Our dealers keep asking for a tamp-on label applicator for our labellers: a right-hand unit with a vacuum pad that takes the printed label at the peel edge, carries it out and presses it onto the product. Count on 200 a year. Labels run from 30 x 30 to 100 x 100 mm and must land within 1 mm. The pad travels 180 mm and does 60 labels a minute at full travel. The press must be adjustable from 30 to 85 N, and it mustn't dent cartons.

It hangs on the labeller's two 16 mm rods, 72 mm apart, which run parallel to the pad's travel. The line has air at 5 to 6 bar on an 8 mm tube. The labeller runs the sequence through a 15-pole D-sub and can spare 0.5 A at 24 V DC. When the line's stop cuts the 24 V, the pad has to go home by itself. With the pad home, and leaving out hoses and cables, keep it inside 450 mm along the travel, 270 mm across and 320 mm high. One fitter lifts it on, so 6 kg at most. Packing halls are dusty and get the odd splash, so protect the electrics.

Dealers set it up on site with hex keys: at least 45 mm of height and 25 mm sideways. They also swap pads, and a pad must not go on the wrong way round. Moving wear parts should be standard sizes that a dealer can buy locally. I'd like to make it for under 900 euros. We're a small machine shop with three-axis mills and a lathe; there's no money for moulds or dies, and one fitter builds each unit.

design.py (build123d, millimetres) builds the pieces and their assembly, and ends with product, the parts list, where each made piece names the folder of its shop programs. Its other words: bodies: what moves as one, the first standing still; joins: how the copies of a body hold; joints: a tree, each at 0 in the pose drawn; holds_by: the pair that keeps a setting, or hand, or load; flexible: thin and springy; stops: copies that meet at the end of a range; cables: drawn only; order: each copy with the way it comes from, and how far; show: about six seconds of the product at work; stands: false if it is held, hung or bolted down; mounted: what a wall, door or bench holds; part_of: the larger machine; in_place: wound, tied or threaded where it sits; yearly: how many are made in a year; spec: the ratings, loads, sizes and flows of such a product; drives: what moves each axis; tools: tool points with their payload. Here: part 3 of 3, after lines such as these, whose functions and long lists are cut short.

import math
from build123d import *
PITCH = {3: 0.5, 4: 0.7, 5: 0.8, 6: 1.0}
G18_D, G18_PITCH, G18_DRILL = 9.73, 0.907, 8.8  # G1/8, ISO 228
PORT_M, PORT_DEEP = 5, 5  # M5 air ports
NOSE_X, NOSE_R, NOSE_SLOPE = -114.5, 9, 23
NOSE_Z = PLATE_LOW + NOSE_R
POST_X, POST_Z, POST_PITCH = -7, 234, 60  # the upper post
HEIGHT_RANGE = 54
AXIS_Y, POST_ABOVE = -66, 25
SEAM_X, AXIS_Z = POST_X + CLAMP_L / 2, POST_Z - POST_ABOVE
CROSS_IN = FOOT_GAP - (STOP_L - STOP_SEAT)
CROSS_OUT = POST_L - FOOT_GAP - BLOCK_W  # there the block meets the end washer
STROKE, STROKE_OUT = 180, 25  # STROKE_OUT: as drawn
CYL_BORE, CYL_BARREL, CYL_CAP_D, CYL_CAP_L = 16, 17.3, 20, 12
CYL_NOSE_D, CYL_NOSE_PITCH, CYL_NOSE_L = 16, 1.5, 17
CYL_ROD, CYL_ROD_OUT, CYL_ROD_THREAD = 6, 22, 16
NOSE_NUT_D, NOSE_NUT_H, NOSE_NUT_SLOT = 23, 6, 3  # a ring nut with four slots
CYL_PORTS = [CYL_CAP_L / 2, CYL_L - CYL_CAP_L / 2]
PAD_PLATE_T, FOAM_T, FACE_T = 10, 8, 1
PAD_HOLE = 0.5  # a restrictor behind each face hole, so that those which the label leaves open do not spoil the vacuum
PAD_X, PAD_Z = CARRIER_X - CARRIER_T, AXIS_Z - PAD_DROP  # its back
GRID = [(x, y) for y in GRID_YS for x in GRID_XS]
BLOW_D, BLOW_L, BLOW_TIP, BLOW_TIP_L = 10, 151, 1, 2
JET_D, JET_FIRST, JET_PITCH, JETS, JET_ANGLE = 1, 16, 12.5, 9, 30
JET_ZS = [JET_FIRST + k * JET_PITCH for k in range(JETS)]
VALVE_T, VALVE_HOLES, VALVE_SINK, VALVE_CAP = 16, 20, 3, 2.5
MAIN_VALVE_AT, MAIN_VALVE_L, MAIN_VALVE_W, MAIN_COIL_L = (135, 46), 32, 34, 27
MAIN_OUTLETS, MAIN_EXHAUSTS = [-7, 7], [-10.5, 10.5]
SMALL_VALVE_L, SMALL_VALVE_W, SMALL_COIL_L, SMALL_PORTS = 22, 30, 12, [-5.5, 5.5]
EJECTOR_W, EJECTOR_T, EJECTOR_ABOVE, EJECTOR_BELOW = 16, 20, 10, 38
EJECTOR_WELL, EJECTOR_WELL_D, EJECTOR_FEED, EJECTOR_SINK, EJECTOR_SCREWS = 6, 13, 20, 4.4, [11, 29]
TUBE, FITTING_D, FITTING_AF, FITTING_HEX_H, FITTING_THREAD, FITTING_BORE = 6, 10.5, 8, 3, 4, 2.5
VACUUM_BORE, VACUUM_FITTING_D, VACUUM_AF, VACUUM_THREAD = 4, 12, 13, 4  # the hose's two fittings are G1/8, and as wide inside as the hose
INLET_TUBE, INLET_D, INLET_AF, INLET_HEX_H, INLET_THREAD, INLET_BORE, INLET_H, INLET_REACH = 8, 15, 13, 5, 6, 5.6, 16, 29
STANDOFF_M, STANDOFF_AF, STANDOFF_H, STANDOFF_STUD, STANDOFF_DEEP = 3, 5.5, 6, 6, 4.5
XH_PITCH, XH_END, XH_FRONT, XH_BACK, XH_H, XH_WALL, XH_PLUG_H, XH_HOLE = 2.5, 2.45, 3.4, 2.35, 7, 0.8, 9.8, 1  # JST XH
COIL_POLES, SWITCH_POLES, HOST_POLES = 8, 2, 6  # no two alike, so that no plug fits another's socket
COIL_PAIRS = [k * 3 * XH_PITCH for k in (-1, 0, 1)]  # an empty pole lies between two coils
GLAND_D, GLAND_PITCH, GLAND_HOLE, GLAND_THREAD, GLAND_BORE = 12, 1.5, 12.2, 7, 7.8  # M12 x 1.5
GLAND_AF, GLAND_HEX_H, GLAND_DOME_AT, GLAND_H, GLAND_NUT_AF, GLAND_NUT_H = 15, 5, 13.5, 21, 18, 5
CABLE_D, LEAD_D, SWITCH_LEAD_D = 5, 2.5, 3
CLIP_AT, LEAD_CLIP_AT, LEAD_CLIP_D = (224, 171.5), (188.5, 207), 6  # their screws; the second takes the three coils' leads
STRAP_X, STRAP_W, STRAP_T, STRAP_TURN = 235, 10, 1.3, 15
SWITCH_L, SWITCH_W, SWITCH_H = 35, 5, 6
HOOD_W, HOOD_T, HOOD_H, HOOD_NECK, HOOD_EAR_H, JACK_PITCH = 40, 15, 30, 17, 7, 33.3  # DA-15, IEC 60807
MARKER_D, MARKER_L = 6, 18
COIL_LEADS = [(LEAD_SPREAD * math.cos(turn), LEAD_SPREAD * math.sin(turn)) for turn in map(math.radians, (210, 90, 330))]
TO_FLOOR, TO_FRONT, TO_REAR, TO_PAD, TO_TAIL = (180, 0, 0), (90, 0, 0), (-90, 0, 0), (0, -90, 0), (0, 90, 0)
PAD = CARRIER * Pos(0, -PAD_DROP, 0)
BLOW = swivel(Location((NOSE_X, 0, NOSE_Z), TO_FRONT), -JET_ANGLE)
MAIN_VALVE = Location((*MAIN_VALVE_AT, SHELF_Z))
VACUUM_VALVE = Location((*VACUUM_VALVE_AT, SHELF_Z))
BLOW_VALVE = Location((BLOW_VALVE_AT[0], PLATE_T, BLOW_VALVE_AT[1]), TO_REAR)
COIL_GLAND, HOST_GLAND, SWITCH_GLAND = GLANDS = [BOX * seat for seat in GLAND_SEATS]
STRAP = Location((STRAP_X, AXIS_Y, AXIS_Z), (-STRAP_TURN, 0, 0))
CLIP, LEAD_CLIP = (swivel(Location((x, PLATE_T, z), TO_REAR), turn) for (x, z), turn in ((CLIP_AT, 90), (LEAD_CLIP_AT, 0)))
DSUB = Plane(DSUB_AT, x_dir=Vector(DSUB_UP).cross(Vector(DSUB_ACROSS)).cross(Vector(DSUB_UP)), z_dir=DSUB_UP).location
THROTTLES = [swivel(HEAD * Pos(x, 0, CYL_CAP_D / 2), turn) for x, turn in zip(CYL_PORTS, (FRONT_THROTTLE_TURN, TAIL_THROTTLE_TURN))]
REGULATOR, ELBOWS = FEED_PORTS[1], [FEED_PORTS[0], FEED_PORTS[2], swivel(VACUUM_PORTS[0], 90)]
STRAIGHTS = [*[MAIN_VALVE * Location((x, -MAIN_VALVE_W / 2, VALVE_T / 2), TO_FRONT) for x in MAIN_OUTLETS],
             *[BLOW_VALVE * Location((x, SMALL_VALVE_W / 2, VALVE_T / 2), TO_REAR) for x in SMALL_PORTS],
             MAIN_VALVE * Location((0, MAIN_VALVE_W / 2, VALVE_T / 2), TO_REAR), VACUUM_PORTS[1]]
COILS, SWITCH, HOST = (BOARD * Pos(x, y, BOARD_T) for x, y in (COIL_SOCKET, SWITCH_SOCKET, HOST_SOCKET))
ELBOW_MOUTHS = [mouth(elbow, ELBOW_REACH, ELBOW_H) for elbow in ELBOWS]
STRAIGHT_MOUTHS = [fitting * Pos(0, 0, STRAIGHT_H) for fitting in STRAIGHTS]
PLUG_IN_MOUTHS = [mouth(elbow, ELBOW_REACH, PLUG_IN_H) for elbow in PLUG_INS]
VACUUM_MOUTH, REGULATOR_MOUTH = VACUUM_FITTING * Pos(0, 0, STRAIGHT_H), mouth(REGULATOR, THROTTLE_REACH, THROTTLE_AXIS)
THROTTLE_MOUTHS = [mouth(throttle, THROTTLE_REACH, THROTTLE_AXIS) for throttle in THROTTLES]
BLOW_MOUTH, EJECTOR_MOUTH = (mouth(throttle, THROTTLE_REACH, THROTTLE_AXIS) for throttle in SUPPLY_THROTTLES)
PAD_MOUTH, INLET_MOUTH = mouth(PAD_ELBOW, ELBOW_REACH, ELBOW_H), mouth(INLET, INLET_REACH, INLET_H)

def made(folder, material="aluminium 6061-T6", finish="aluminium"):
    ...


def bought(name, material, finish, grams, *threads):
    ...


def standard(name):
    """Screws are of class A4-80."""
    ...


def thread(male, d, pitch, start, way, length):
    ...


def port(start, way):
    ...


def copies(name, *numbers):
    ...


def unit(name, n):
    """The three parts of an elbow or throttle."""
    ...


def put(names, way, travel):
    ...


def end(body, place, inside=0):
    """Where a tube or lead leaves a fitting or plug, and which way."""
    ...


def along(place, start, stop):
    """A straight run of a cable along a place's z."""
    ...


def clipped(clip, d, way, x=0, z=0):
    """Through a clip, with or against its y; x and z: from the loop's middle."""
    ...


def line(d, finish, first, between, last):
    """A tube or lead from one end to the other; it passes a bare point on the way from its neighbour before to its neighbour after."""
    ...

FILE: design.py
def passage(bar, inlet, outlet, bore):
    """Air from just inside one mouth to just inside another."""
    inside = lambda place: [round(v, 2) for v in (place * Pos(0, 0, -0.5)).position]
    return {"of": "air", "bar": bar, "in": inside(inlet), "out": inside(outlet), "bore": bore}


AIR_BAR, THRUST, PULL, LABEL_PRESS = 6, 121, 86, 85  # newtons: outward at 6 bar, back at 5 bar, and on the label with the regulator at 5 bar, less 15% for the seals
CYLINDER_NAME = "round air cylinder ISO 6432, bore 16, stroke 200, self-adjusting end cushions, magnetic piston, 121 N at 6 bar"
THROTTLE_NAME = "one-way flow control valve M5, 6 mm tube, exhaust throttling, knurled screw, 10 bar"
SUPPLY_THROTTLE_NAME = "flow control valve M5, 6 mm tube, supply throttling, knurled screw, 10 bar"
ELBOW_NAME = "compact push-in banjo elbow M5 with hexagon socket, 6 mm tube, swivelling, 10 bar"
PAD_ELBOW_NAME = "all-metal push-in elbow G1/8 with short thread, 6 mm tube, bore 4, for vacuum"
VACUUM_FITTING_NAME = "round push-in fitting G1/8 with hexagon socket, 6 mm tube, bore 4, for vacuum"
PLUG_IN_NAME = "push-in elbow with 6 mm stem, 6 mm tube, 10 bar"
REGULATOR_NAME = "miniature banjo pressure regulator M5, 6 mm tube, 1 to 8 bar, relieving, 100 l/min, with knurled lock nut"
INLET_NAME = "long push-in elbow G1/8, 8 mm tube, swivelling, 10 bar"
STRAIGHT_NAME = "round push-in fitting M5, 6 mm tube, straight, 10 bar"
MAIN_VALVE_NAME = "pneumatic solenoid valve 5/2, M5, spring return, 24 V DC 1.5 W, with lead"
SMALL_VALVE_NAME = "pneumatic solenoid valve 3/2, M5, closed at rest, 24 V DC 1.5 W, with lead"
SWITCH_NAME = "reed switch for round cylinders, 30 V 0.1 A, with holder and lead"
DSUB_NAME = "D-sub plug DA-15, 3 A, with metal hood and marker sleeve"
COIL_PLUG_NAME, LEAD_PLUG_NAME, HOST_PLUG_NAME = (f"connector JST XH, {poles} poles, 3 A" for poles in (COIL_POLES, SWITCH_POLES, HOST_POLES))
STUD_THREAD_M5 = thread(True, PORT_M, PITCH[PORT_M], (0, 0, 0), (0, 0, -1), FITTING_THREAD)
STUD_THREAD_G18 = thread(True, G18_D, G18_PITCH, (0, 0, 0), (0, 0, -1), VACUUM_THREAD)
STUD_THREAD_M12 = thread(True, GLAND_D, GLAND_PITCH, (0, 0, 0), (0, 0, -1), GLAND_THREAD)
GREY_TUBE, CLEAR_TUBE, BLACK_CABLE, GREY_LEAD = "#9a9ea6 plastic", "#d9d4c5 plastic", "black rubber", "#6f7175 plastic"
BLUE, GREY = "#2f6fc4 plastic", "#a9a7a3 plastic"
X, Y, Z, MINUS_X, MINUS_Y, MINUS_Z = [1, 0, 0], [0, 1, 0], [0, 0, 1], [-1, 0, 0], [0, -1, 0], [0, 0, -1]
PAD_POINT = [PAD_X - PAD_PLATE_T - FOAM_T - FACE_T, AXIS_Y, PAD_Z]
COIL_ENDS = [end("frame", valve * Location((x, width / 2 + 2, VALVE_T / 2), TO_REAR)) for valve, x, width in (
    (BLOW_VALVE, -(SMALL_VALVE_L + SMALL_COIL_L) / 2, SMALL_VALVE_W - 8), (VACUUM_VALVE, -(SMALL_VALVE_L + SMALL_COIL_L) / 2, SMALL_VALVE_W - 8),
    (MAIN_VALVE, (MAIN_VALVE_L + MAIN_COIL_L) / 2, MAIN_VALVE_W - 2))]
PLUG_ENDS = [end("frame", place * Pos(0, 0, XH_PLUG_H)) for place in (*[COILS * Pos(x, 0) for x in COIL_PAIRS], SWITCH, HOST)]
SWITCH_END = end("head", STRAP * Location((STRAP_W / 2 - SWITCH_L, 0, -CYL_BARREL / 2 - STRAP_T - SWITCH_H / 2), TO_PAD))

product = {
    "name": "Tamp-on label applicator with vacuum pad",
    "yearly": 200,
    "pieces": {
        "Main plate": made("main_plate"),
        "Clamp arm": made("clamp_arm"),
        "Foot": made("foot"),
        "Clamp bar": made("clamp_bar"),
        "Post": made("post", "stainless steel 303", "ground steel"),
        "Clamp block": made("clamp_block"),
        "Guide block": made("guide_block"),
        "Bush spacer": made("bush_spacer"),
        "Guide rod": made("guide_rod", "hardened shaft steel", "chrome"),
        "Coupling sleeve": made("coupling_sleeve", "stainless steel 303", "stainless steel"),
        "Coupling stud": made("coupling_stud", "stainless steel 303", "stainless steel"),
        "Pad carrier": made("pad_carrier"),
        "Pad plate": made("pad_plate", finish="#232325 anodised"),
        "Chamber cover": made("chamber_cover"),
        "Chamber gasket": made("chamber_gasket", "foam", "black foam"),
        "Pad cushion": made("pad_cushion", "foam", "#8fc48a foam"),
        "Pad face": made("pad_face", "PTFE", "#8a6a48 plastic"),
        "Blow tube": made("blow_tube", "brass C360", "#54461f tarnished brass"),
        "Distributor": made("distributor"),
        "Valve bracket": made("valve_bracket", "aluminium 5052-H32"),
        "Junction board": made("junction_board", "FR4", "green plastic"),
        "Junction box": made("junction_box", "PA12", "#3a3a3c plastic"),
        "Box lid": made("box_lid", "acrylic", "clear"),
        "Lid gasket": made("lid_gasket", "foam", "black foam"),
        "Cylinder body": bought(CYLINDER_NAME, "stainless steel 304 and aluminium", "stainless steel", 110, thread(True, CYL_NOSE_D, CYL_NOSE_PITCH, (0, 0, 0), Z, CYL_NOSE_L),
                                *[port((CYL_CAP_D / 2, 0, -z), MINUS_X) for z in CYL_PORTS]),
        "Cylinder rod": bought(CYLINDER_NAME, "stainless steel", "chrome", 66, thread(True, CYL_ROD, PITCH[CYL_ROD], (0, 0, CYL_ROD_OUT), Z, CYL_ROD_THREAD)),
        "Nose nut": bought("slotted cylinder mounting nut M16 x 1.5, 23 x 6", "steel", "zinc steel", 9, thread(False, CYL_NOSE_D, CYL_NOSE_PITCH, (0, 0, 0), Z, NOSE_NUT_H)),
        "Ball bush": bought("compact linear ball bush KH1026, 10 x 17 x 26, sealed, 500 N", "bearing steel", "ground steel", 15),
        "Stop buffer": bought("polyurethane spring 25 x 10.5 x 20, 70 Shore A", "polyurethane", "black rubber", 9.7),
        "Stop collar": bought("one-piece clamp collar 10 x 24 x 9, with M3 screw", "steel", "blackened steel", 24),
        "Throttle stud": bought(THROTTLE_NAME, "brass", "nickel", 6, STUD_THREAD_M5),
        "Throttle body": bought(THROTTLE_NAME, "zinc", GREY, 6),
        "Throttle collar": bought(THROTTLE_NAME, "pom", BLUE, 0.3),
        "Supply throttle stud": bought(SUPPLY_THROTTLE_NAME, "brass", "blackened steel", 6, STUD_THREAD_M5),
        "Supply throttle body": bought(SUPPLY_THROTTLE_NAME, "pbt", "black plastic", 2.5),
        "Supply throttle collar": bought(SUPPLY_THROTTLE_NAME, "pom", "black plastic", 0.3),
        "Elbow stud": bought(ELBOW_NAME, "brass", "nickel", 2, STUD_THREAD_M5),
        "Elbow body": bought(ELBOW_NAME, "pbt", GREY, 2),
        "Elbow collar": bought(ELBOW_NAME, "pom", BLUE, 0.3),
        "Plug-in elbow": bought(PLUG_IN_NAME, "pbt", GREY, 2.2),
        "Plug-in collar": bought(PLUG_IN_NAME, "pom", BLUE, 0.3),
        "Regulator stud": bought(REGULATOR_NAME, "aluminium and brass", "nickel", 13, STUD_THREAD_M5),
        "Regulator body": bought(REGULATOR_NAME, "pbt", "black plastic", 2.5),
        "Regulator collar": bought(REGULATOR_NAME, "pom", BLUE, 0.3),
        "Vacuum fitting": bought(VACUUM_FITTING_NAME, "brass", "nickel", 10, STUD_THREAD_G18),
        "Vacuum collar": bought(VACUUM_FITTING_NAME, "pom", BLUE, 0.3),
        "Pad elbow stud": bought(PAD_ELBOW_NAME, "brass", "nickel", 5.5, STUD_THREAD_G18),
        "Pad elbow body": bought(PAD_ELBOW_NAME, "brass", "nickel", 10),
        "Pad elbow collar": bought(PAD_ELBOW_NAME, "pom", "#8a3a22 plastic", 0.3),
        "Inlet stud": bought(INLET_NAME, "brass", "nickel", 8, thread(True, G18_D, G18_PITCH, (0, 0, 0), MINUS_Z, INLET_THREAD)),
        "Inlet body": bought(INLET_NAME, "pbt", "black plastic", 6),
        "Inlet collar": bought(INLET_NAME, "pom", BLUE, 0.5),
        "Straight fitting": bought(STRAIGHT_NAME, "brass", "nickel", 6, STUD_THREAD_M5),
        "Straight collar": bought(STRAIGHT_NAME, "pom", BLUE, 0.3),
        "Silencer": bought("flat pneumatic silencer M5, sintered bronze", "sintered bronze", "bronze", 2, STUD_THREAD_M5),
        "Cylinder valve": bought(MAIN_VALVE_NAME, "aluminium", "aluminium", 40, *[port((x, -MAIN_VALVE_W / 2, VALVE_T / 2), Y) for x in MAIN_OUTLETS],
                                 *[port((x, MAIN_VALVE_W / 2, VALVE_T / 2), MINUS_Y) for x in (0, *MAIN_EXHAUSTS)]),
        "Cylinder valve coil": bought(MAIN_VALVE_NAME, "pa6 over copper", "black plastic", 35),
        "Small valve": bought(SMALL_VALVE_NAME, "aluminium", "aluminium", 24, *[port((x, SMALL_VALVE_W / 2, VALVE_T / 2), MINUS_Y) for x in SMALL_PORTS]),
        "Small valve coil": bought(SMALL_VALVE_NAME, "pa6 over copper", "black plastic", 16),
        "Ejector": bought("high-flow vacuum ejector with silencer, 1 mm nozzle, M5 supply, G1/8 vacuum, 1 to 8 bar, sucks 52 l/min and 0.48 bar at 4.5 bar", "pbt and brass", GREY, 24,
                          thread(False, G18_D, G18_PITCH, (0, EJECTOR_WELL, 0), Y, PORT_DEEP), port((0, EJECTOR_T, -EJECTOR_FEED), MINUS_Y)),
        "Switch holder": bought(SWITCH_NAME, "pa6", "black plastic", 4),
        "Switch strap": {**bought("mounting band for a cylinder switch, 10 wide, bores 8 to 25", "pa6", "black plastic", 1.5), "flexible": True},
        "Home switch": bought(SWITCH_NAME, "pa6", "black plastic", 4),
        "Coil socket": bought(COIL_PLUG_NAME, "pa66", "white plastic", 0.9),
        "Coil plug": bought(COIL_PLUG_NAME, "pa66", "white plastic", 0.6),
        "Lead socket": bought(LEAD_PLUG_NAME, "pa66", "white plastic", 0.3),
        "Lead plug": bought(LEAD_PLUG_NAME, "pa66", "white plastic", 0.2),
        "Host socket": bought(HOST_PLUG_NAME, "pa66", "white plastic", 0.7),
        "Host plug": bought(HOST_PLUG_NAME, "pa66", "white plastic", 0.5),
        "Coil gland": bought("cable gland M12 x 1.5, with a seal for three leads of 2.5 mm, nylon, IP68", "pa6", "black plastic", 3.9, STUD_THREAD_M12),
        "Host gland": bought("cable gland M12 x 1.5, cable 3 to 6.5 mm, nylon, IP68", "pa6", "black plastic", 3.9, STUD_THREAD_M12),
        "Switch gland": bought("cable gland M12 x 1.5, cable 2 to 5 mm, nylon, IP68", "pa6", "black plastic", 3.9, STUD_THREAD_M12),
        "Gland nut": bought("gland locknut M12 x 1.5, 18 across flats, nylon", "pa6", "black plastic", 1, thread(False, GLAND_D, GLAND_PITCH, (0, 0, 0), Z, GLAND_NUT_H)),
        "D-sub plug": bought(DSUB_NAME, "metallised ABS", "nickel", 22),
        "Marker sleeve": bought(DSUB_NAME, "pvc", "#c9b12c plastic", 0.3),
        "Cable clip": {**bought("nylon P-clip 5 mm, 10 wide, M4, black", "pa6", "black plastic", 0.6), "flexible": True},
        "Lead clip": {**bought("nylon P-clip 6 mm, 10 wide, M4, black", "pa6", "black plastic", 0.65), "flexible": True},
        "Grommet": {**bought("rubber grommet for a 12 mm hole, 12 x 8, 3 mm panel", "rubber", "black rubber", 1.03), "flexible": True},
        "Cable tie": {**bought("nylon transport tie, 4.8 wide, closed loosely, with its tail", "pa66", "#e6e1d3 plastic", 1.45), "flexible": True},
        "Standoff": bought("male-female hexagon standoff M3 x 6 + 6, 5.5 across flats, brass", "brass", "brass", 1.41,
                           thread(True, STANDOFF_M, PITCH[STANDOFF_M], (0, 0, -STANDOFF_STUD), Z, STANDOFF_STUD - 1.5 * PITCH[STANDOFF_M]),
                           thread(False, STANDOFF_M, PITCH[STANDOFF_M], (0, 0, STANDOFF_H), MINUS_Z, STANDOFF_DEEP)),
        "Coupling pin": bought("slotted spring pin ISO 8752 5 x 20, heavy duty, 17.54 kN", "spring steel", "blackened steel", 1.82),
        "Arm dowel": standard("ISO2338 5x12"),
        "Stop pin": standard("ISO2338 6x24"),
        "Pad dowel": standard("ISO2338 3x10"),
        "Distributor dowel": standard("ISO2338 3x10"),
        "Arm bolt": standard("ISO4762 M6x20"),
        "Arm clamp screw": standard("ISO4762 M5x25"),
        "Post screw": standard("ISO4762 M6x16"),
        "End washer": bought("large washer M6, 18 x 6.4 x 1.6", "stainless steel", "stainless steel", 2.8),
        "End screw": standard("ISO4762 M6x12"),
        "Foot screw": standard("ISO4762 M3x6"),
        "Height screw": standard("ISO4762 M6x20"),
        "Block clamp screw": standard("ISO4762 M4x25"),
        "Guide block screw": standard("ISO4762 M6x30"),
        "Rod screw": standard("ISO7380 M5x12"),
        "Sleeve screw": standard("ISO10642 M6x16"),
        "Cover screw": standard("ISO10642 M3x8"),
        "Pad screw": standard("ISO4762 M4x16"),
        "Distributor screw": standard("ISO4762 M4x16"),
        "Bracket screw": standard("ISO4762 M4x8"),
        "Clip screw": standard("ISO4762 M4x8"),
        "Shelf screw": standard("ISO4762 M3x16"),
        "Valve screw": standard("ISO4762 M3x20"),
        "Board screw": standard("ISO4762 M3x5"),
        "Lid screw": standard("TAPPING 2.9x13"),
        "End plug": standard("ISO4026 M6x6"),
        "Rod nut": standard("ISO4032 M6"),
        "Aim screw": standard("ISO4026 M3x4"),
        "Washer": standard("ISO7089 M4"),
    },
    "bodies": {
        "frame": ["Main plate-1"],
        "foot": ["Foot-1", "Foot screw-1", "End washer-1", "End screw-1", "Stop pin-1", "Clamp bar-1", "Cable tie-1", *copies("Post", 1, 2), *copies("Post screw", 1, 2), *copies("Height screw", 1, 2)],
        "head": ["Clamp block-1", "Guide block-1", "Cylinder body-1", "Nose nut-1", "Switch holder-1", "Switch strap-1", "Home switch-1", "D-sub plug-1", "Marker sleeve-1",
                 *copies("Ball bush", 1, 2, 3, 4),
                 *[f"{name}-{n}" for name in ("Block clamp screw", "Guide block screw", "Bush spacer", "Throttle stud", "Throttle body", "Throttle collar") for n in (1, 2)]],
        "slide": ["Cylinder rod-1", *copies("Stop buffer", 1, 2), *copies("Stop collar", 1, 2), "Rod nut-1", "Coupling stud-1", "Coupling sleeve-1", "Coupling pin-1", "Sleeve screw-1", "Pad carrier-1", "Pad plate-1", "Chamber gasket-1",
                  "Chamber cover-1", "Pad cushion-1", "Pad face-1", "Pad elbow stud-1", "Pad elbow body-1", "Pad elbow collar-1", *copies("Guide rod", 1, 2), *copies("Rod screw", 1, 2),
                  *copies("Pad dowel", 1, 2), *copies("Pad screw", 1, 2, 3, 4), *copies("Cover screw", *range(1, 9))],
        "blower": ["Blow tube-1", "End plug-1", "Supply throttle stud-1"],
    },

    "joins": [
        *[[dowel, "Main plate-1", "press"] for dowel in copies("Arm dowel", 1, 2, 3, 4)],
        ["Distributor dowel-1", "Distributor-1", "press"],
        ["Stop pin-1", "Foot-1", "press"],
        *[[dowel, "Pad carrier-1", "press"] for dowel in copies("Pad dowel", 1, 2)],
        *[[bush, "Clamp block-1", "press"] for bush in copies("Ball bush", 1, 2)],
        *[[bush, "Guide block-1", "press"] for bush in copies("Ball bush", 3, 4)],
        ["Coupling pin-1", "Coupling sleeve-1", "press"],
        ["Pad cushion-1", "Pad plate-1", "glue"],
        ["Pad face-1", "Pad cushion-1", "glue"],
        *[[f"Stop buffer-{n}", f"Stop collar-{n}", "glue"] for n in (1, 2)],
        *[[f"Stop collar-{n}", f"Guide rod-{n}", "press"] for n in (1, 2)],  # its own screw clamps it on the rod
        *[["Switch strap-1", held, "tie"] for held in ("Cylinder body-1", "Switch holder-1")],  # a band that its holder draws tight
        ["Cable tie-1", "Post-1", "tie"],  # a closed loop that only hangs on the post
        ["Grommet-1", "Main plate-1", "snap"],
        ["End plug-1", "Blow tube-1", "glue"],  # thread sealant
        # Medium threadlocker, which a key or spanner undoes; it goes on every other screw too, but for those of the settings
        *[[screw, held, "glue"] for screw, held in (("Nose nut-1", "Cylinder body-1"), ("Sleeve screw-1", "Coupling sleeve-1"), ("Rod screw-1", "Guide rod-1"), ("Rod screw-2", "Guide rod-2"))],
        # The fittings come assembled: a body is snapped on its stud and swivels, a collar is snapped in and slides
        *[[f"{name} body-{n}", f"{name} {part}-{n}", "press"] for name, count in (("Inlet", 1), ("Pad elbow", 1), ("Regulator", 1), ("Throttle", len(THROTTLES)), ("Elbow", len(ELBOWS)))
          for n in range(1, count + 1) for part in ("stud", "collar")],
        *[[f"Supply throttle body-{n}", f"Supply throttle {part}-{n}", "press"] for n, part in ((1, "collar"), (2, "collar"), (2, "stud"))],
        *[[f"Straight fitting-{n}", f"Straight collar-{n}", "press"] for n in range(1, len(STRAIGHTS) + 1)],
        *[[f"Plug-in elbow-{n}", f"Plug-in collar-{n}", "press"] for n in (1, 2)],
        ["Vacuum fitting-1", "Vacuum collar-1", "press"],
        *[[f"Plug-in elbow-{n}", f"Straight fitting-{n + 4}", "press"] for n in (1, 2)],  # the fitting's seal and claws grip the stem all round
        *[[socket, "Junction board-1", "solder"] for socket in ("Host socket-1", "Coil socket-1", "Lead socket-1")],
    ],
    "joints": [
        {"name": "height", "type": "slide", "on": "frame", "moves": "foot", "at": [POST_X, 0, POST_Z], "axis": Z, "range": [-HEIGHT_RANGE, 0], "holds_by": ["Clamp bar-1", "Main plate-1"]},
        # The end washer on the upper post stops the block 25 outward, as far as its tubes reach.
        # Inward it meets the stop pin, so the pad clears the plate and its nose at every height.
        # The two clamp screws give 8 kN at 3 N m, of which about 5 kN close the post's greatest play.
        {"name": "cross", "type": "slide", "on": "foot", "moves": "head", "at": [POST_X, AXIS_Y, POST_Z], "axis": MINUS_Y, "range": [-CROSS_IN, CROSS_OUT],
         "holds_by": ["Clamp block-1", "Post-1"]},
        {"name": "tamp", "type": "slide", "on": "head", "moves": "slide", "at": [SEAM_X, AXIS_Y, AXIS_Z], "axis": MINUS_X, "range": [-STROKE_OUT, STROKE - STROKE_OUT]},
        {"name": "aim", "type": "hinge", "on": "frame", "moves": "blower", "at": [NOSE_X, 0, NOSE_Z], "axis": Y, "holds_by": ["Aim screw-1", "Blow tube-1"]},
    ],
    "stops": [
        *[{"joint": "height", "at": at, "between": ["Foot-1", "Main plate-1"]} for at in (-HEIGHT_RANGE, 0)],
        {"joint": "cross", "at": -CROSS_IN, "between": ["Clamp block-1", "Stop pin-1"]},
        {"joint": "cross", "at": CROSS_OUT, "between": ["Clamp block-1", "End washer-1"]},
        {"joint": "tamp", "at": -STROKE_OUT, "between": ["Cylinder rod-1", "Cylinder body-1"]},
        {"joint": "tamp", "at": STROKE - STROKE_OUT, "between": ["Stop buffer-1", "Guide block-1"]},
    ],
    # No brake: a pad that faces down sinks when the air is shut off. The line guards the stroke.
    "drives": [{"joint": "tamp", "by": ["Cylinder body-1", "Cylinder rod-1"], "rated": PULL, "peak": THRUST, "speed": 600, "brake": False}],
    "tools": [{"on": "Pad face-1", "at": PAD_POINT, "payload_kg": 0.01}],
    # Air: 5 to 6 bar at the inlet elbow, from the line's filter, regulator and shut-off, through the lockable hand valve that comes in the box; the distributor splits it.
    #   Regulator: feeds the cylinder valve alone, and sets the press on the label, from 25 N at 1.5 bar to 85 N at 5 bar.
    #   Cylinder valve, 5/2: at rest it feeds the cylinder's front throttle and holds the pad home; switched, it feeds the tail throttle.
    #   Small valve 1, 3/2: feeds the ejector, whose hose sucks on the pad; supply throttle 2 sets the vacuum.
    #     With all 54 restrictors open it draws 36 l/min and keeps 3.3 kPa, which is 10 mN on each hole that the label's edge covers.
    #     A 60 x 60 label, which weighs 3.5 mN, is held with 0.3 N; one that covers every hole, with 8 N at most.
    #   Small valve 2, 3/2: feeds the blow tube; supply throttle 1 sets the jets.
    #   The tubes to cylinder and pad reach over the whole height setting, 25 outward on the posts and the whole stroke.
    # Rail: 24 V DC, 0.25 A, from the labeller through the D-sub plug and the six-core cable to the host socket J1 of the junction board.
    #   The labeller's fused outputs switch the three coils, 63 mA each, by a two-core lead from J2: blow on poles 1 and 2, vacuum on 4 and 5, cylinder on 7 and 8.
    #   The home switch on J3, behind the board's resettable fuse, feeds the labeller's input. The line's stop button cuts the 24 V, and all valves spring back.
    "cables": [
        line(TUBE, GREY_TUBE, end("frame", STRAIGHT_MOUTHS[0]), [("frame", 129, -1, 268), ("frame", 140, -25, 250), ("head", 131, -50, 228), ("head", 95, -73, 226)], end("head", THROTTLE_MOUTHS[0])),
        line(TUBE, GREY_TUBE, end("frame", STRAIGHT_MOUTHS[1]), [("frame", 138, -11, 267), ("frame", 132, -55, 266), ("head", 173, -90, 248), ("head", 198, -93, 246)], end("head", THROTTLE_MOUTHS[1])),
        line(TUBE, CLEAR_TUBE, end("frame", VACUUM_MOUTH), [("frame", 95, -78, 249), ("frame", 76, -122, 238), ("frame", 46, -147, 174), ("frame", 16, -159, 92),
                                                            ("slide", -31, -172, 71), ("slide", -82, -176, 120), ("slide", -96, -142, 166)], end("slide", PAD_MOUTH)),
        line(TUBE, GREY_TUBE, end("frame", ELBOW_MOUTHS[0]), [("frame", 80, 50, 232), ("frame", 96, 58, 238)], end("frame", ELBOW_MOUTHS[2])),
        line(TUBE, GREY_TUBE, end("frame", REGULATOR_MOUTH), [("frame", 85, 62, 213), ("frame", 115, 86, 215)], end("frame", PLUG_IN_MOUTHS[0])),
        line(TUBE, GREY_TUBE, end("frame", ELBOW_MOUTHS[1]), [("frame", 44, 43, 182), ("frame", 55, 32, 175), ("frame", 67, 21, 182)], end("frame", STRAIGHT_MOUTHS[2])),
        line(TUBE, GREY_TUBE, end("frame", PLUG_IN_MOUTHS[1]), [("frame", 120, 76, 215), ("frame", 123, 77, 178), ("frame", 121, 59, 167), ("frame", 118, 43, 173)], end("frame", EJECTOR_MOUTH)),
        line(TUBE, "black plastic", end("frame", STRAIGHT_MOUTHS[3]), [("frame", 80, 16, 140), ("frame", 30, 20, 84), ("frame", -40, 22, 81)], end("frame", BLOW_MOUTH)),
        *[line(LEAD_D, GREY_LEAD, coil, [*way, *clipped(LEAD_CLIP, LEAD_CLIP_D, 1, x, y), *along(COIL_GLAND * Pos(x, y), GLAND_H, -GLAND_THREAD)], plug)
          for coil, plug, (x, y), way in zip(COIL_ENDS, PLUG_ENDS, COIL_LEADS, (
            [("frame", 61, 24, 208), ("frame", 68, 35, 215), ("frame", 100, 32, 244), ("frame", 140, 22, 243), ("frame", 168, 13, 229)],
            [("frame", 91, 59, 264), ("frame", 95, 55, 253), ("frame", 110, 36, 250), ("frame", 142, 26, 247), ("frame", 171, 16, 231)],
            [("frame", 166, 73, 264), ("frame", 170, 64, 251), ("frame", 177, 24, 236)]))],
        line(SWITCH_LEAD_D, GREY_LEAD, SWITCH_END, [("head", 160, -70, 187), ("head", 100, -68, 181), ("head", 72, -52, 150), ("frame", 91, -36, 134), ("frame", 122, -10, 107),
                                                    ("frame", 124, 6, 102), ("frame", 113, 26, 102), ("frame", 117, 37, 102), *along(SWITCH_GLAND, GLAND_H, -GLAND_THREAD)], PLUG_ENDS[3]),
        line(CABLE_D, BLACK_CABLE, PLUG_ENDS[4], [*along(HOST_GLAND, -21, GLAND_H + 5), ("frame", Vector(203.5, 27, 182), Vector(MINUS_Y)), *clipped(CLIP, CABLE_D, -1),
                                                  ("frame", 247, 4, 191), ("head", 251, -19, 232), ("head", 238, -54, 260), ("head", 224, -109, 233), ("head", 223, -126, 180),
                                                  ("head", 240, -101, 142), ("head", 256, -60, 133), ("head", 262, -12, 190), ("head", 254, -36, 246),
                                                  ("head", 240, -80, 251)], end("head", DSUB * Pos(0, 0, HOOD_H + MARKER_L))),
    ],
    "order": [
        {"put": ["Main plate-1"]},
        put(copies("Arm dowel", 1, 2, 3, 4), MINUS_Y, 20),
        put(copies("Clamp arm", 1, 2), MINUS_Y, 20),
        put(copies("Arm bolt", 1, 2, 3, 4), Y, 25),  # tightened with a gauge rod through both slit bores
        put(copies("Arm clamp screw", 1, 2, 3, 4), Z, 35),
        {"group": "foot", "steps": [
            {"put": ["Foot-1"]},
            put(["Stop pin-1"], MINUS_Y, 15),
            put(copies("Post", 1, 2), MINUS_Y, 15),
            put(copies("Post screw", 1, 2), Y, 25),
            put(["Foot screw-1"], Z, 12)]},
        put(["@foot"], MINUS_Y, 20),
        put(["Clamp bar-1"], Y, 15),
        put(copies("Height screw", 1, 2), Y, 25),
        {"group": "carrier", "steps": [
            {"put": ["Pad carrier-1"]},
            put(copies("Pad dowel", 1, 2), MINUS_X, 15),
            {"group": "coupling", "steps": [
                {"put": ["Coupling sleeve-1"]},
                put(["Coupling stud-1"], X, 35),
                put(["Coupling pin-1"], MINUS_Y, 25)]},
            put(["@coupling"], X, 15),
            put(["Sleeve screw-1"], MINUS_X, 20)]},
        {"group": "pad", "steps": [
            {"put": ["Pad plate-1"]},
            put(["Chamber gasket-1"], X, 10),
            put(["Chamber cover-1"], X, 10),
            put(copies("Cover screw", *range(1, 9)), X, 12),
            put(["Pad cushion-1"], MINUS_X, 10),
            put(["Pad face-1"], MINUS_X, 10),
            put(unit("Pad elbow", 1), X, 12)]},
        {"group": "guide", "steps": [
            {"put": ["Guide block-1"]},
            put(copies("Ball bush", 3, 4), MINUS_X, 50)]},
        {"group": "head", "steps": [
            {"put": ["Clamp block-1"]},
            put(copies("Block clamp screw", 1, 2), X, 35),
            put(copies("Ball bush", 1, 2), X, 35),
            put(copies("Bush spacer", 1, 2), X, 15),
            put(["@guide"], X, 25),
            put(copies("Guide block screw", 1, 2), X, 60),
            put(["Cylinder body-1", "Cylinder rod-1"], X, 115),
            put(["Nose nut-1"], MINUS_X, 60),
            put(["Rod nut-1"], MINUS_X, 20),
            *[put(unit("Throttle", n), Z, 15) for n in (1, 2)],
            put(["Switch holder-1", "Home switch-1"], MINUS_Z, 20),
            {"put": ["Switch strap-1"], "in_place": "wound"},
            put(copies("Guide rod", 1, 2), MINUS_X, 310),
            put(["@carrier"], MINUS_X, 30),  # the piston rod is turned into the stud by its flats and locked with the rod nut
            put(copies("Rod screw", 1, 2), MINUS_X, 20),  # tightened with the slide at home
            *[step for n in (1, 2) for step in (
                {"group": f"stop {n}", "steps": [
                    {"put": [f"Stop collar-{n}"]},
                    put([f"Stop buffer-{n}"], MINUS_X, 10)]},
                put([f"@stop {n}"], X, 45))],  # set by a gauge, 180 from the guide block with the slide at home
            put(["@pad"], MINUS_X, 25),
            put(copies("Pad screw", 1, 2, 3, 4), X, 25)]},  # with the slide drawn out, as at every change of pad
        put(["@head"], MINUS_Y, 115),
        put(["End washer-1"], MINUS_Y, 10),
        put(["End screw-1"], MINUS_Y, 20),
        put(["Blow tube-1"], MINUS_Y, 20),
        put(["End plug-1"], MINUS_Y, 10),
        put(["Aim screw-1"], MINUS_Z, 10),
        put(unit("Supply throttle", 1), Y, 10),
        {"group": "blow valve", "steps": [
            {"put": ["Small valve-2", "Small valve coil-2"]},
            *[put([f"Straight fitting-{n}", f"Straight collar-{n}"], MINUS_Z, 10) for n in (3, 4)]]},
        put(["@blow valve"], Y, 50),
        put(copies("Valve screw", 1, 2), Y, 30),
        {"group": "distributor", "steps": [
            {"put": ["Distributor-1"]},
            put(["Distributor dowel-1"], MINUS_Y, 15),
            put(unit("Inlet", 1), Z, 12),
            put(unit("Regulator", 1), Y, 10),
            *[put(unit("Elbow", n), Y, 10) for n in (1, 2)]]},
        put(["@distributor"], Y, 15),
        put(["Washer-1"], MINUS_Y, 10),
        put(["Distributor screw-1"], MINUS_Y, 20),
        put(["Valve bracket-1"], Y, 15),
        put(copies("Bracket screw", 1, 2), Y, 60),
        {"group": "ejector", "steps": [
            {"put": ["Ejector-1"]},
            put(["Vacuum fitting-1", "Vacuum collar-1"], MINUS_Y, 15)]},
        put(["@ejector"], Y, 65),
        put(copies("Valve screw", 3, 4), Y, 30),
        put(unit("Supply throttle", 2), Y, 10),
        {"group": "vacuum valve", "steps": [
            {"put": ["Small valve-1", "Small valve coil-1"]},
            put(unit("Elbow", 3), Y, 10),
            put(["Straight fitting-6", "Straight collar-6"], Y, 10),
            put(["Plug-in elbow-2", "Plug-in collar-2"], Y, 15)]},
        put(["@vacuum valve"], Z, 40),
        {"group": "cylinder valve", "steps": [
            {"put": ["Cylinder valve-1", "Cylinder valve coil-1"]},
            *[put([f"Straight fitting-{n}", f"Straight collar-{n}"], MINUS_Y, 10) for n in (1, 2)],
            put(copies("Silencer", 1, 2), Y, 20),
            put(["Straight fitting-5", "Straight collar-5"], Y, 10),
            put(["Plug-in elbow-1", "Plug-in collar-1"], Y, 15)]},
        put(["@cylinder valve"], Z, 40),
        put(copies("Shelf screw", 1, 2, 3, 4), Z, 30),
        put(["Grommet-1"], MINUS_Y, 10),  # folded to pass its hole
        put(["Cable clip-1", "Lead clip-1"], Y, 12),  # each closed round its cable
        put(copies("Washer", 2, 3), Y, 10),
        put(copies("Clip screw", 1, 2), Y, 12),
        {"group": "box", "steps": [
            {"put": ["Junction box-1"]},
            put(["Coil gland-1", "Host gland-1"], Z, 12),
            put(copies("Gland nut", 1, 2), MINUS_Z, 8),
            put(["Switch gland-1"], MINUS_X, 12),
            put(["Gland nut-3"], X, 8)]},
        put(["@box"], Y, 15),
        put(copies("Standoff", 1, 2, 3, 4), Y, 55),
        {"group": "board", "steps": [
            {"put": ["Junction board-1"]},
            put(["Host socket-1", "Coil socket-1", "Lead socket-1"], Y, 10)]},
        put(["@board"], Y, 45),
        put(copies("Board screw", 1, 2, 3, 4), Y, 45),
        put(["Host plug-1", "Coil plug-1", "Lead plug-1"], Y, 40),  # each cable is drawn through its gland before its contacts go into the plug
        put(["Lid gasket-1"], Y, 10),
        put(["Box lid-1"], Y, 10),
        put(copies("Lid screw", 1, 2, 3, 4), Y, 20),
        put(["D-sub plug-1", "Marker sleeve-1"], MINUS_Y, 50),  # with their cable; all tubes are pushed in last
        {"put": ["Cable tie-1"], "in_place": "tied"},
    ],
    "show": [
        {"move": {"tamp": -STROKE_OUT, "height": -45, "cross": 10, "aim": 15}, "seconds": 1.1},
        *2 * [{"move": {"tamp": STROKE - STROKE_OUT}, "seconds": 0.6},
              {"move": {"tamp": STROKE - STROKE_OUT}, "seconds": 0.7},
              {"move": {"tamp": -STROKE_OUT}, "seconds": 0.6}],
        {"move": {"tamp": 0, "height": 0, "cross": 0, "aim": 0}, "seconds": 1.1},
    ],
    "stands": False,
    "mounted": ["Clamp arm-1", "Clamp arm-2"],  # clamped on the labeller's two rods, along which the whole unit is set
    "part_of": "labelling machine",
    "spec": {
        "grams": 4500,
        "size": [400, 240, 290],
        "volts": 24,
        "watts": 5,
        "work": [{"drive": "tamp", "by": "fluid", "out": "tamp", "travel": STROKE, "newtons": LABEL_PRESS, "rated": THRUST}],
        "loads": [{"on": "Pad face-1", "newtons": THRUST, "way": X}, *[{"in": copy, "bar": AIR_BAR} for copy in ("Distributor-1", "Blow tube-1")]],
        "flows": [
            *[passage(AIR_BAR, INLET_MOUTH, outlet, 2) for outlet in (*ELBOW_MOUTHS[:2], REGULATOR_MOUTH)],
            passage(3, BLOW_MOUTH, BLOW * Location((0, BLOW_D / 2, JET_ZS[-1]), TO_REAR), JET_D),
            passage(0.3, PAD * Location((*GRID[-1], -PAD_PLATE_T - FOAM_T - FACE_T), TO_FLOOR), PAD_MOUTH, PAD_HOLE),
        ],
    },
}
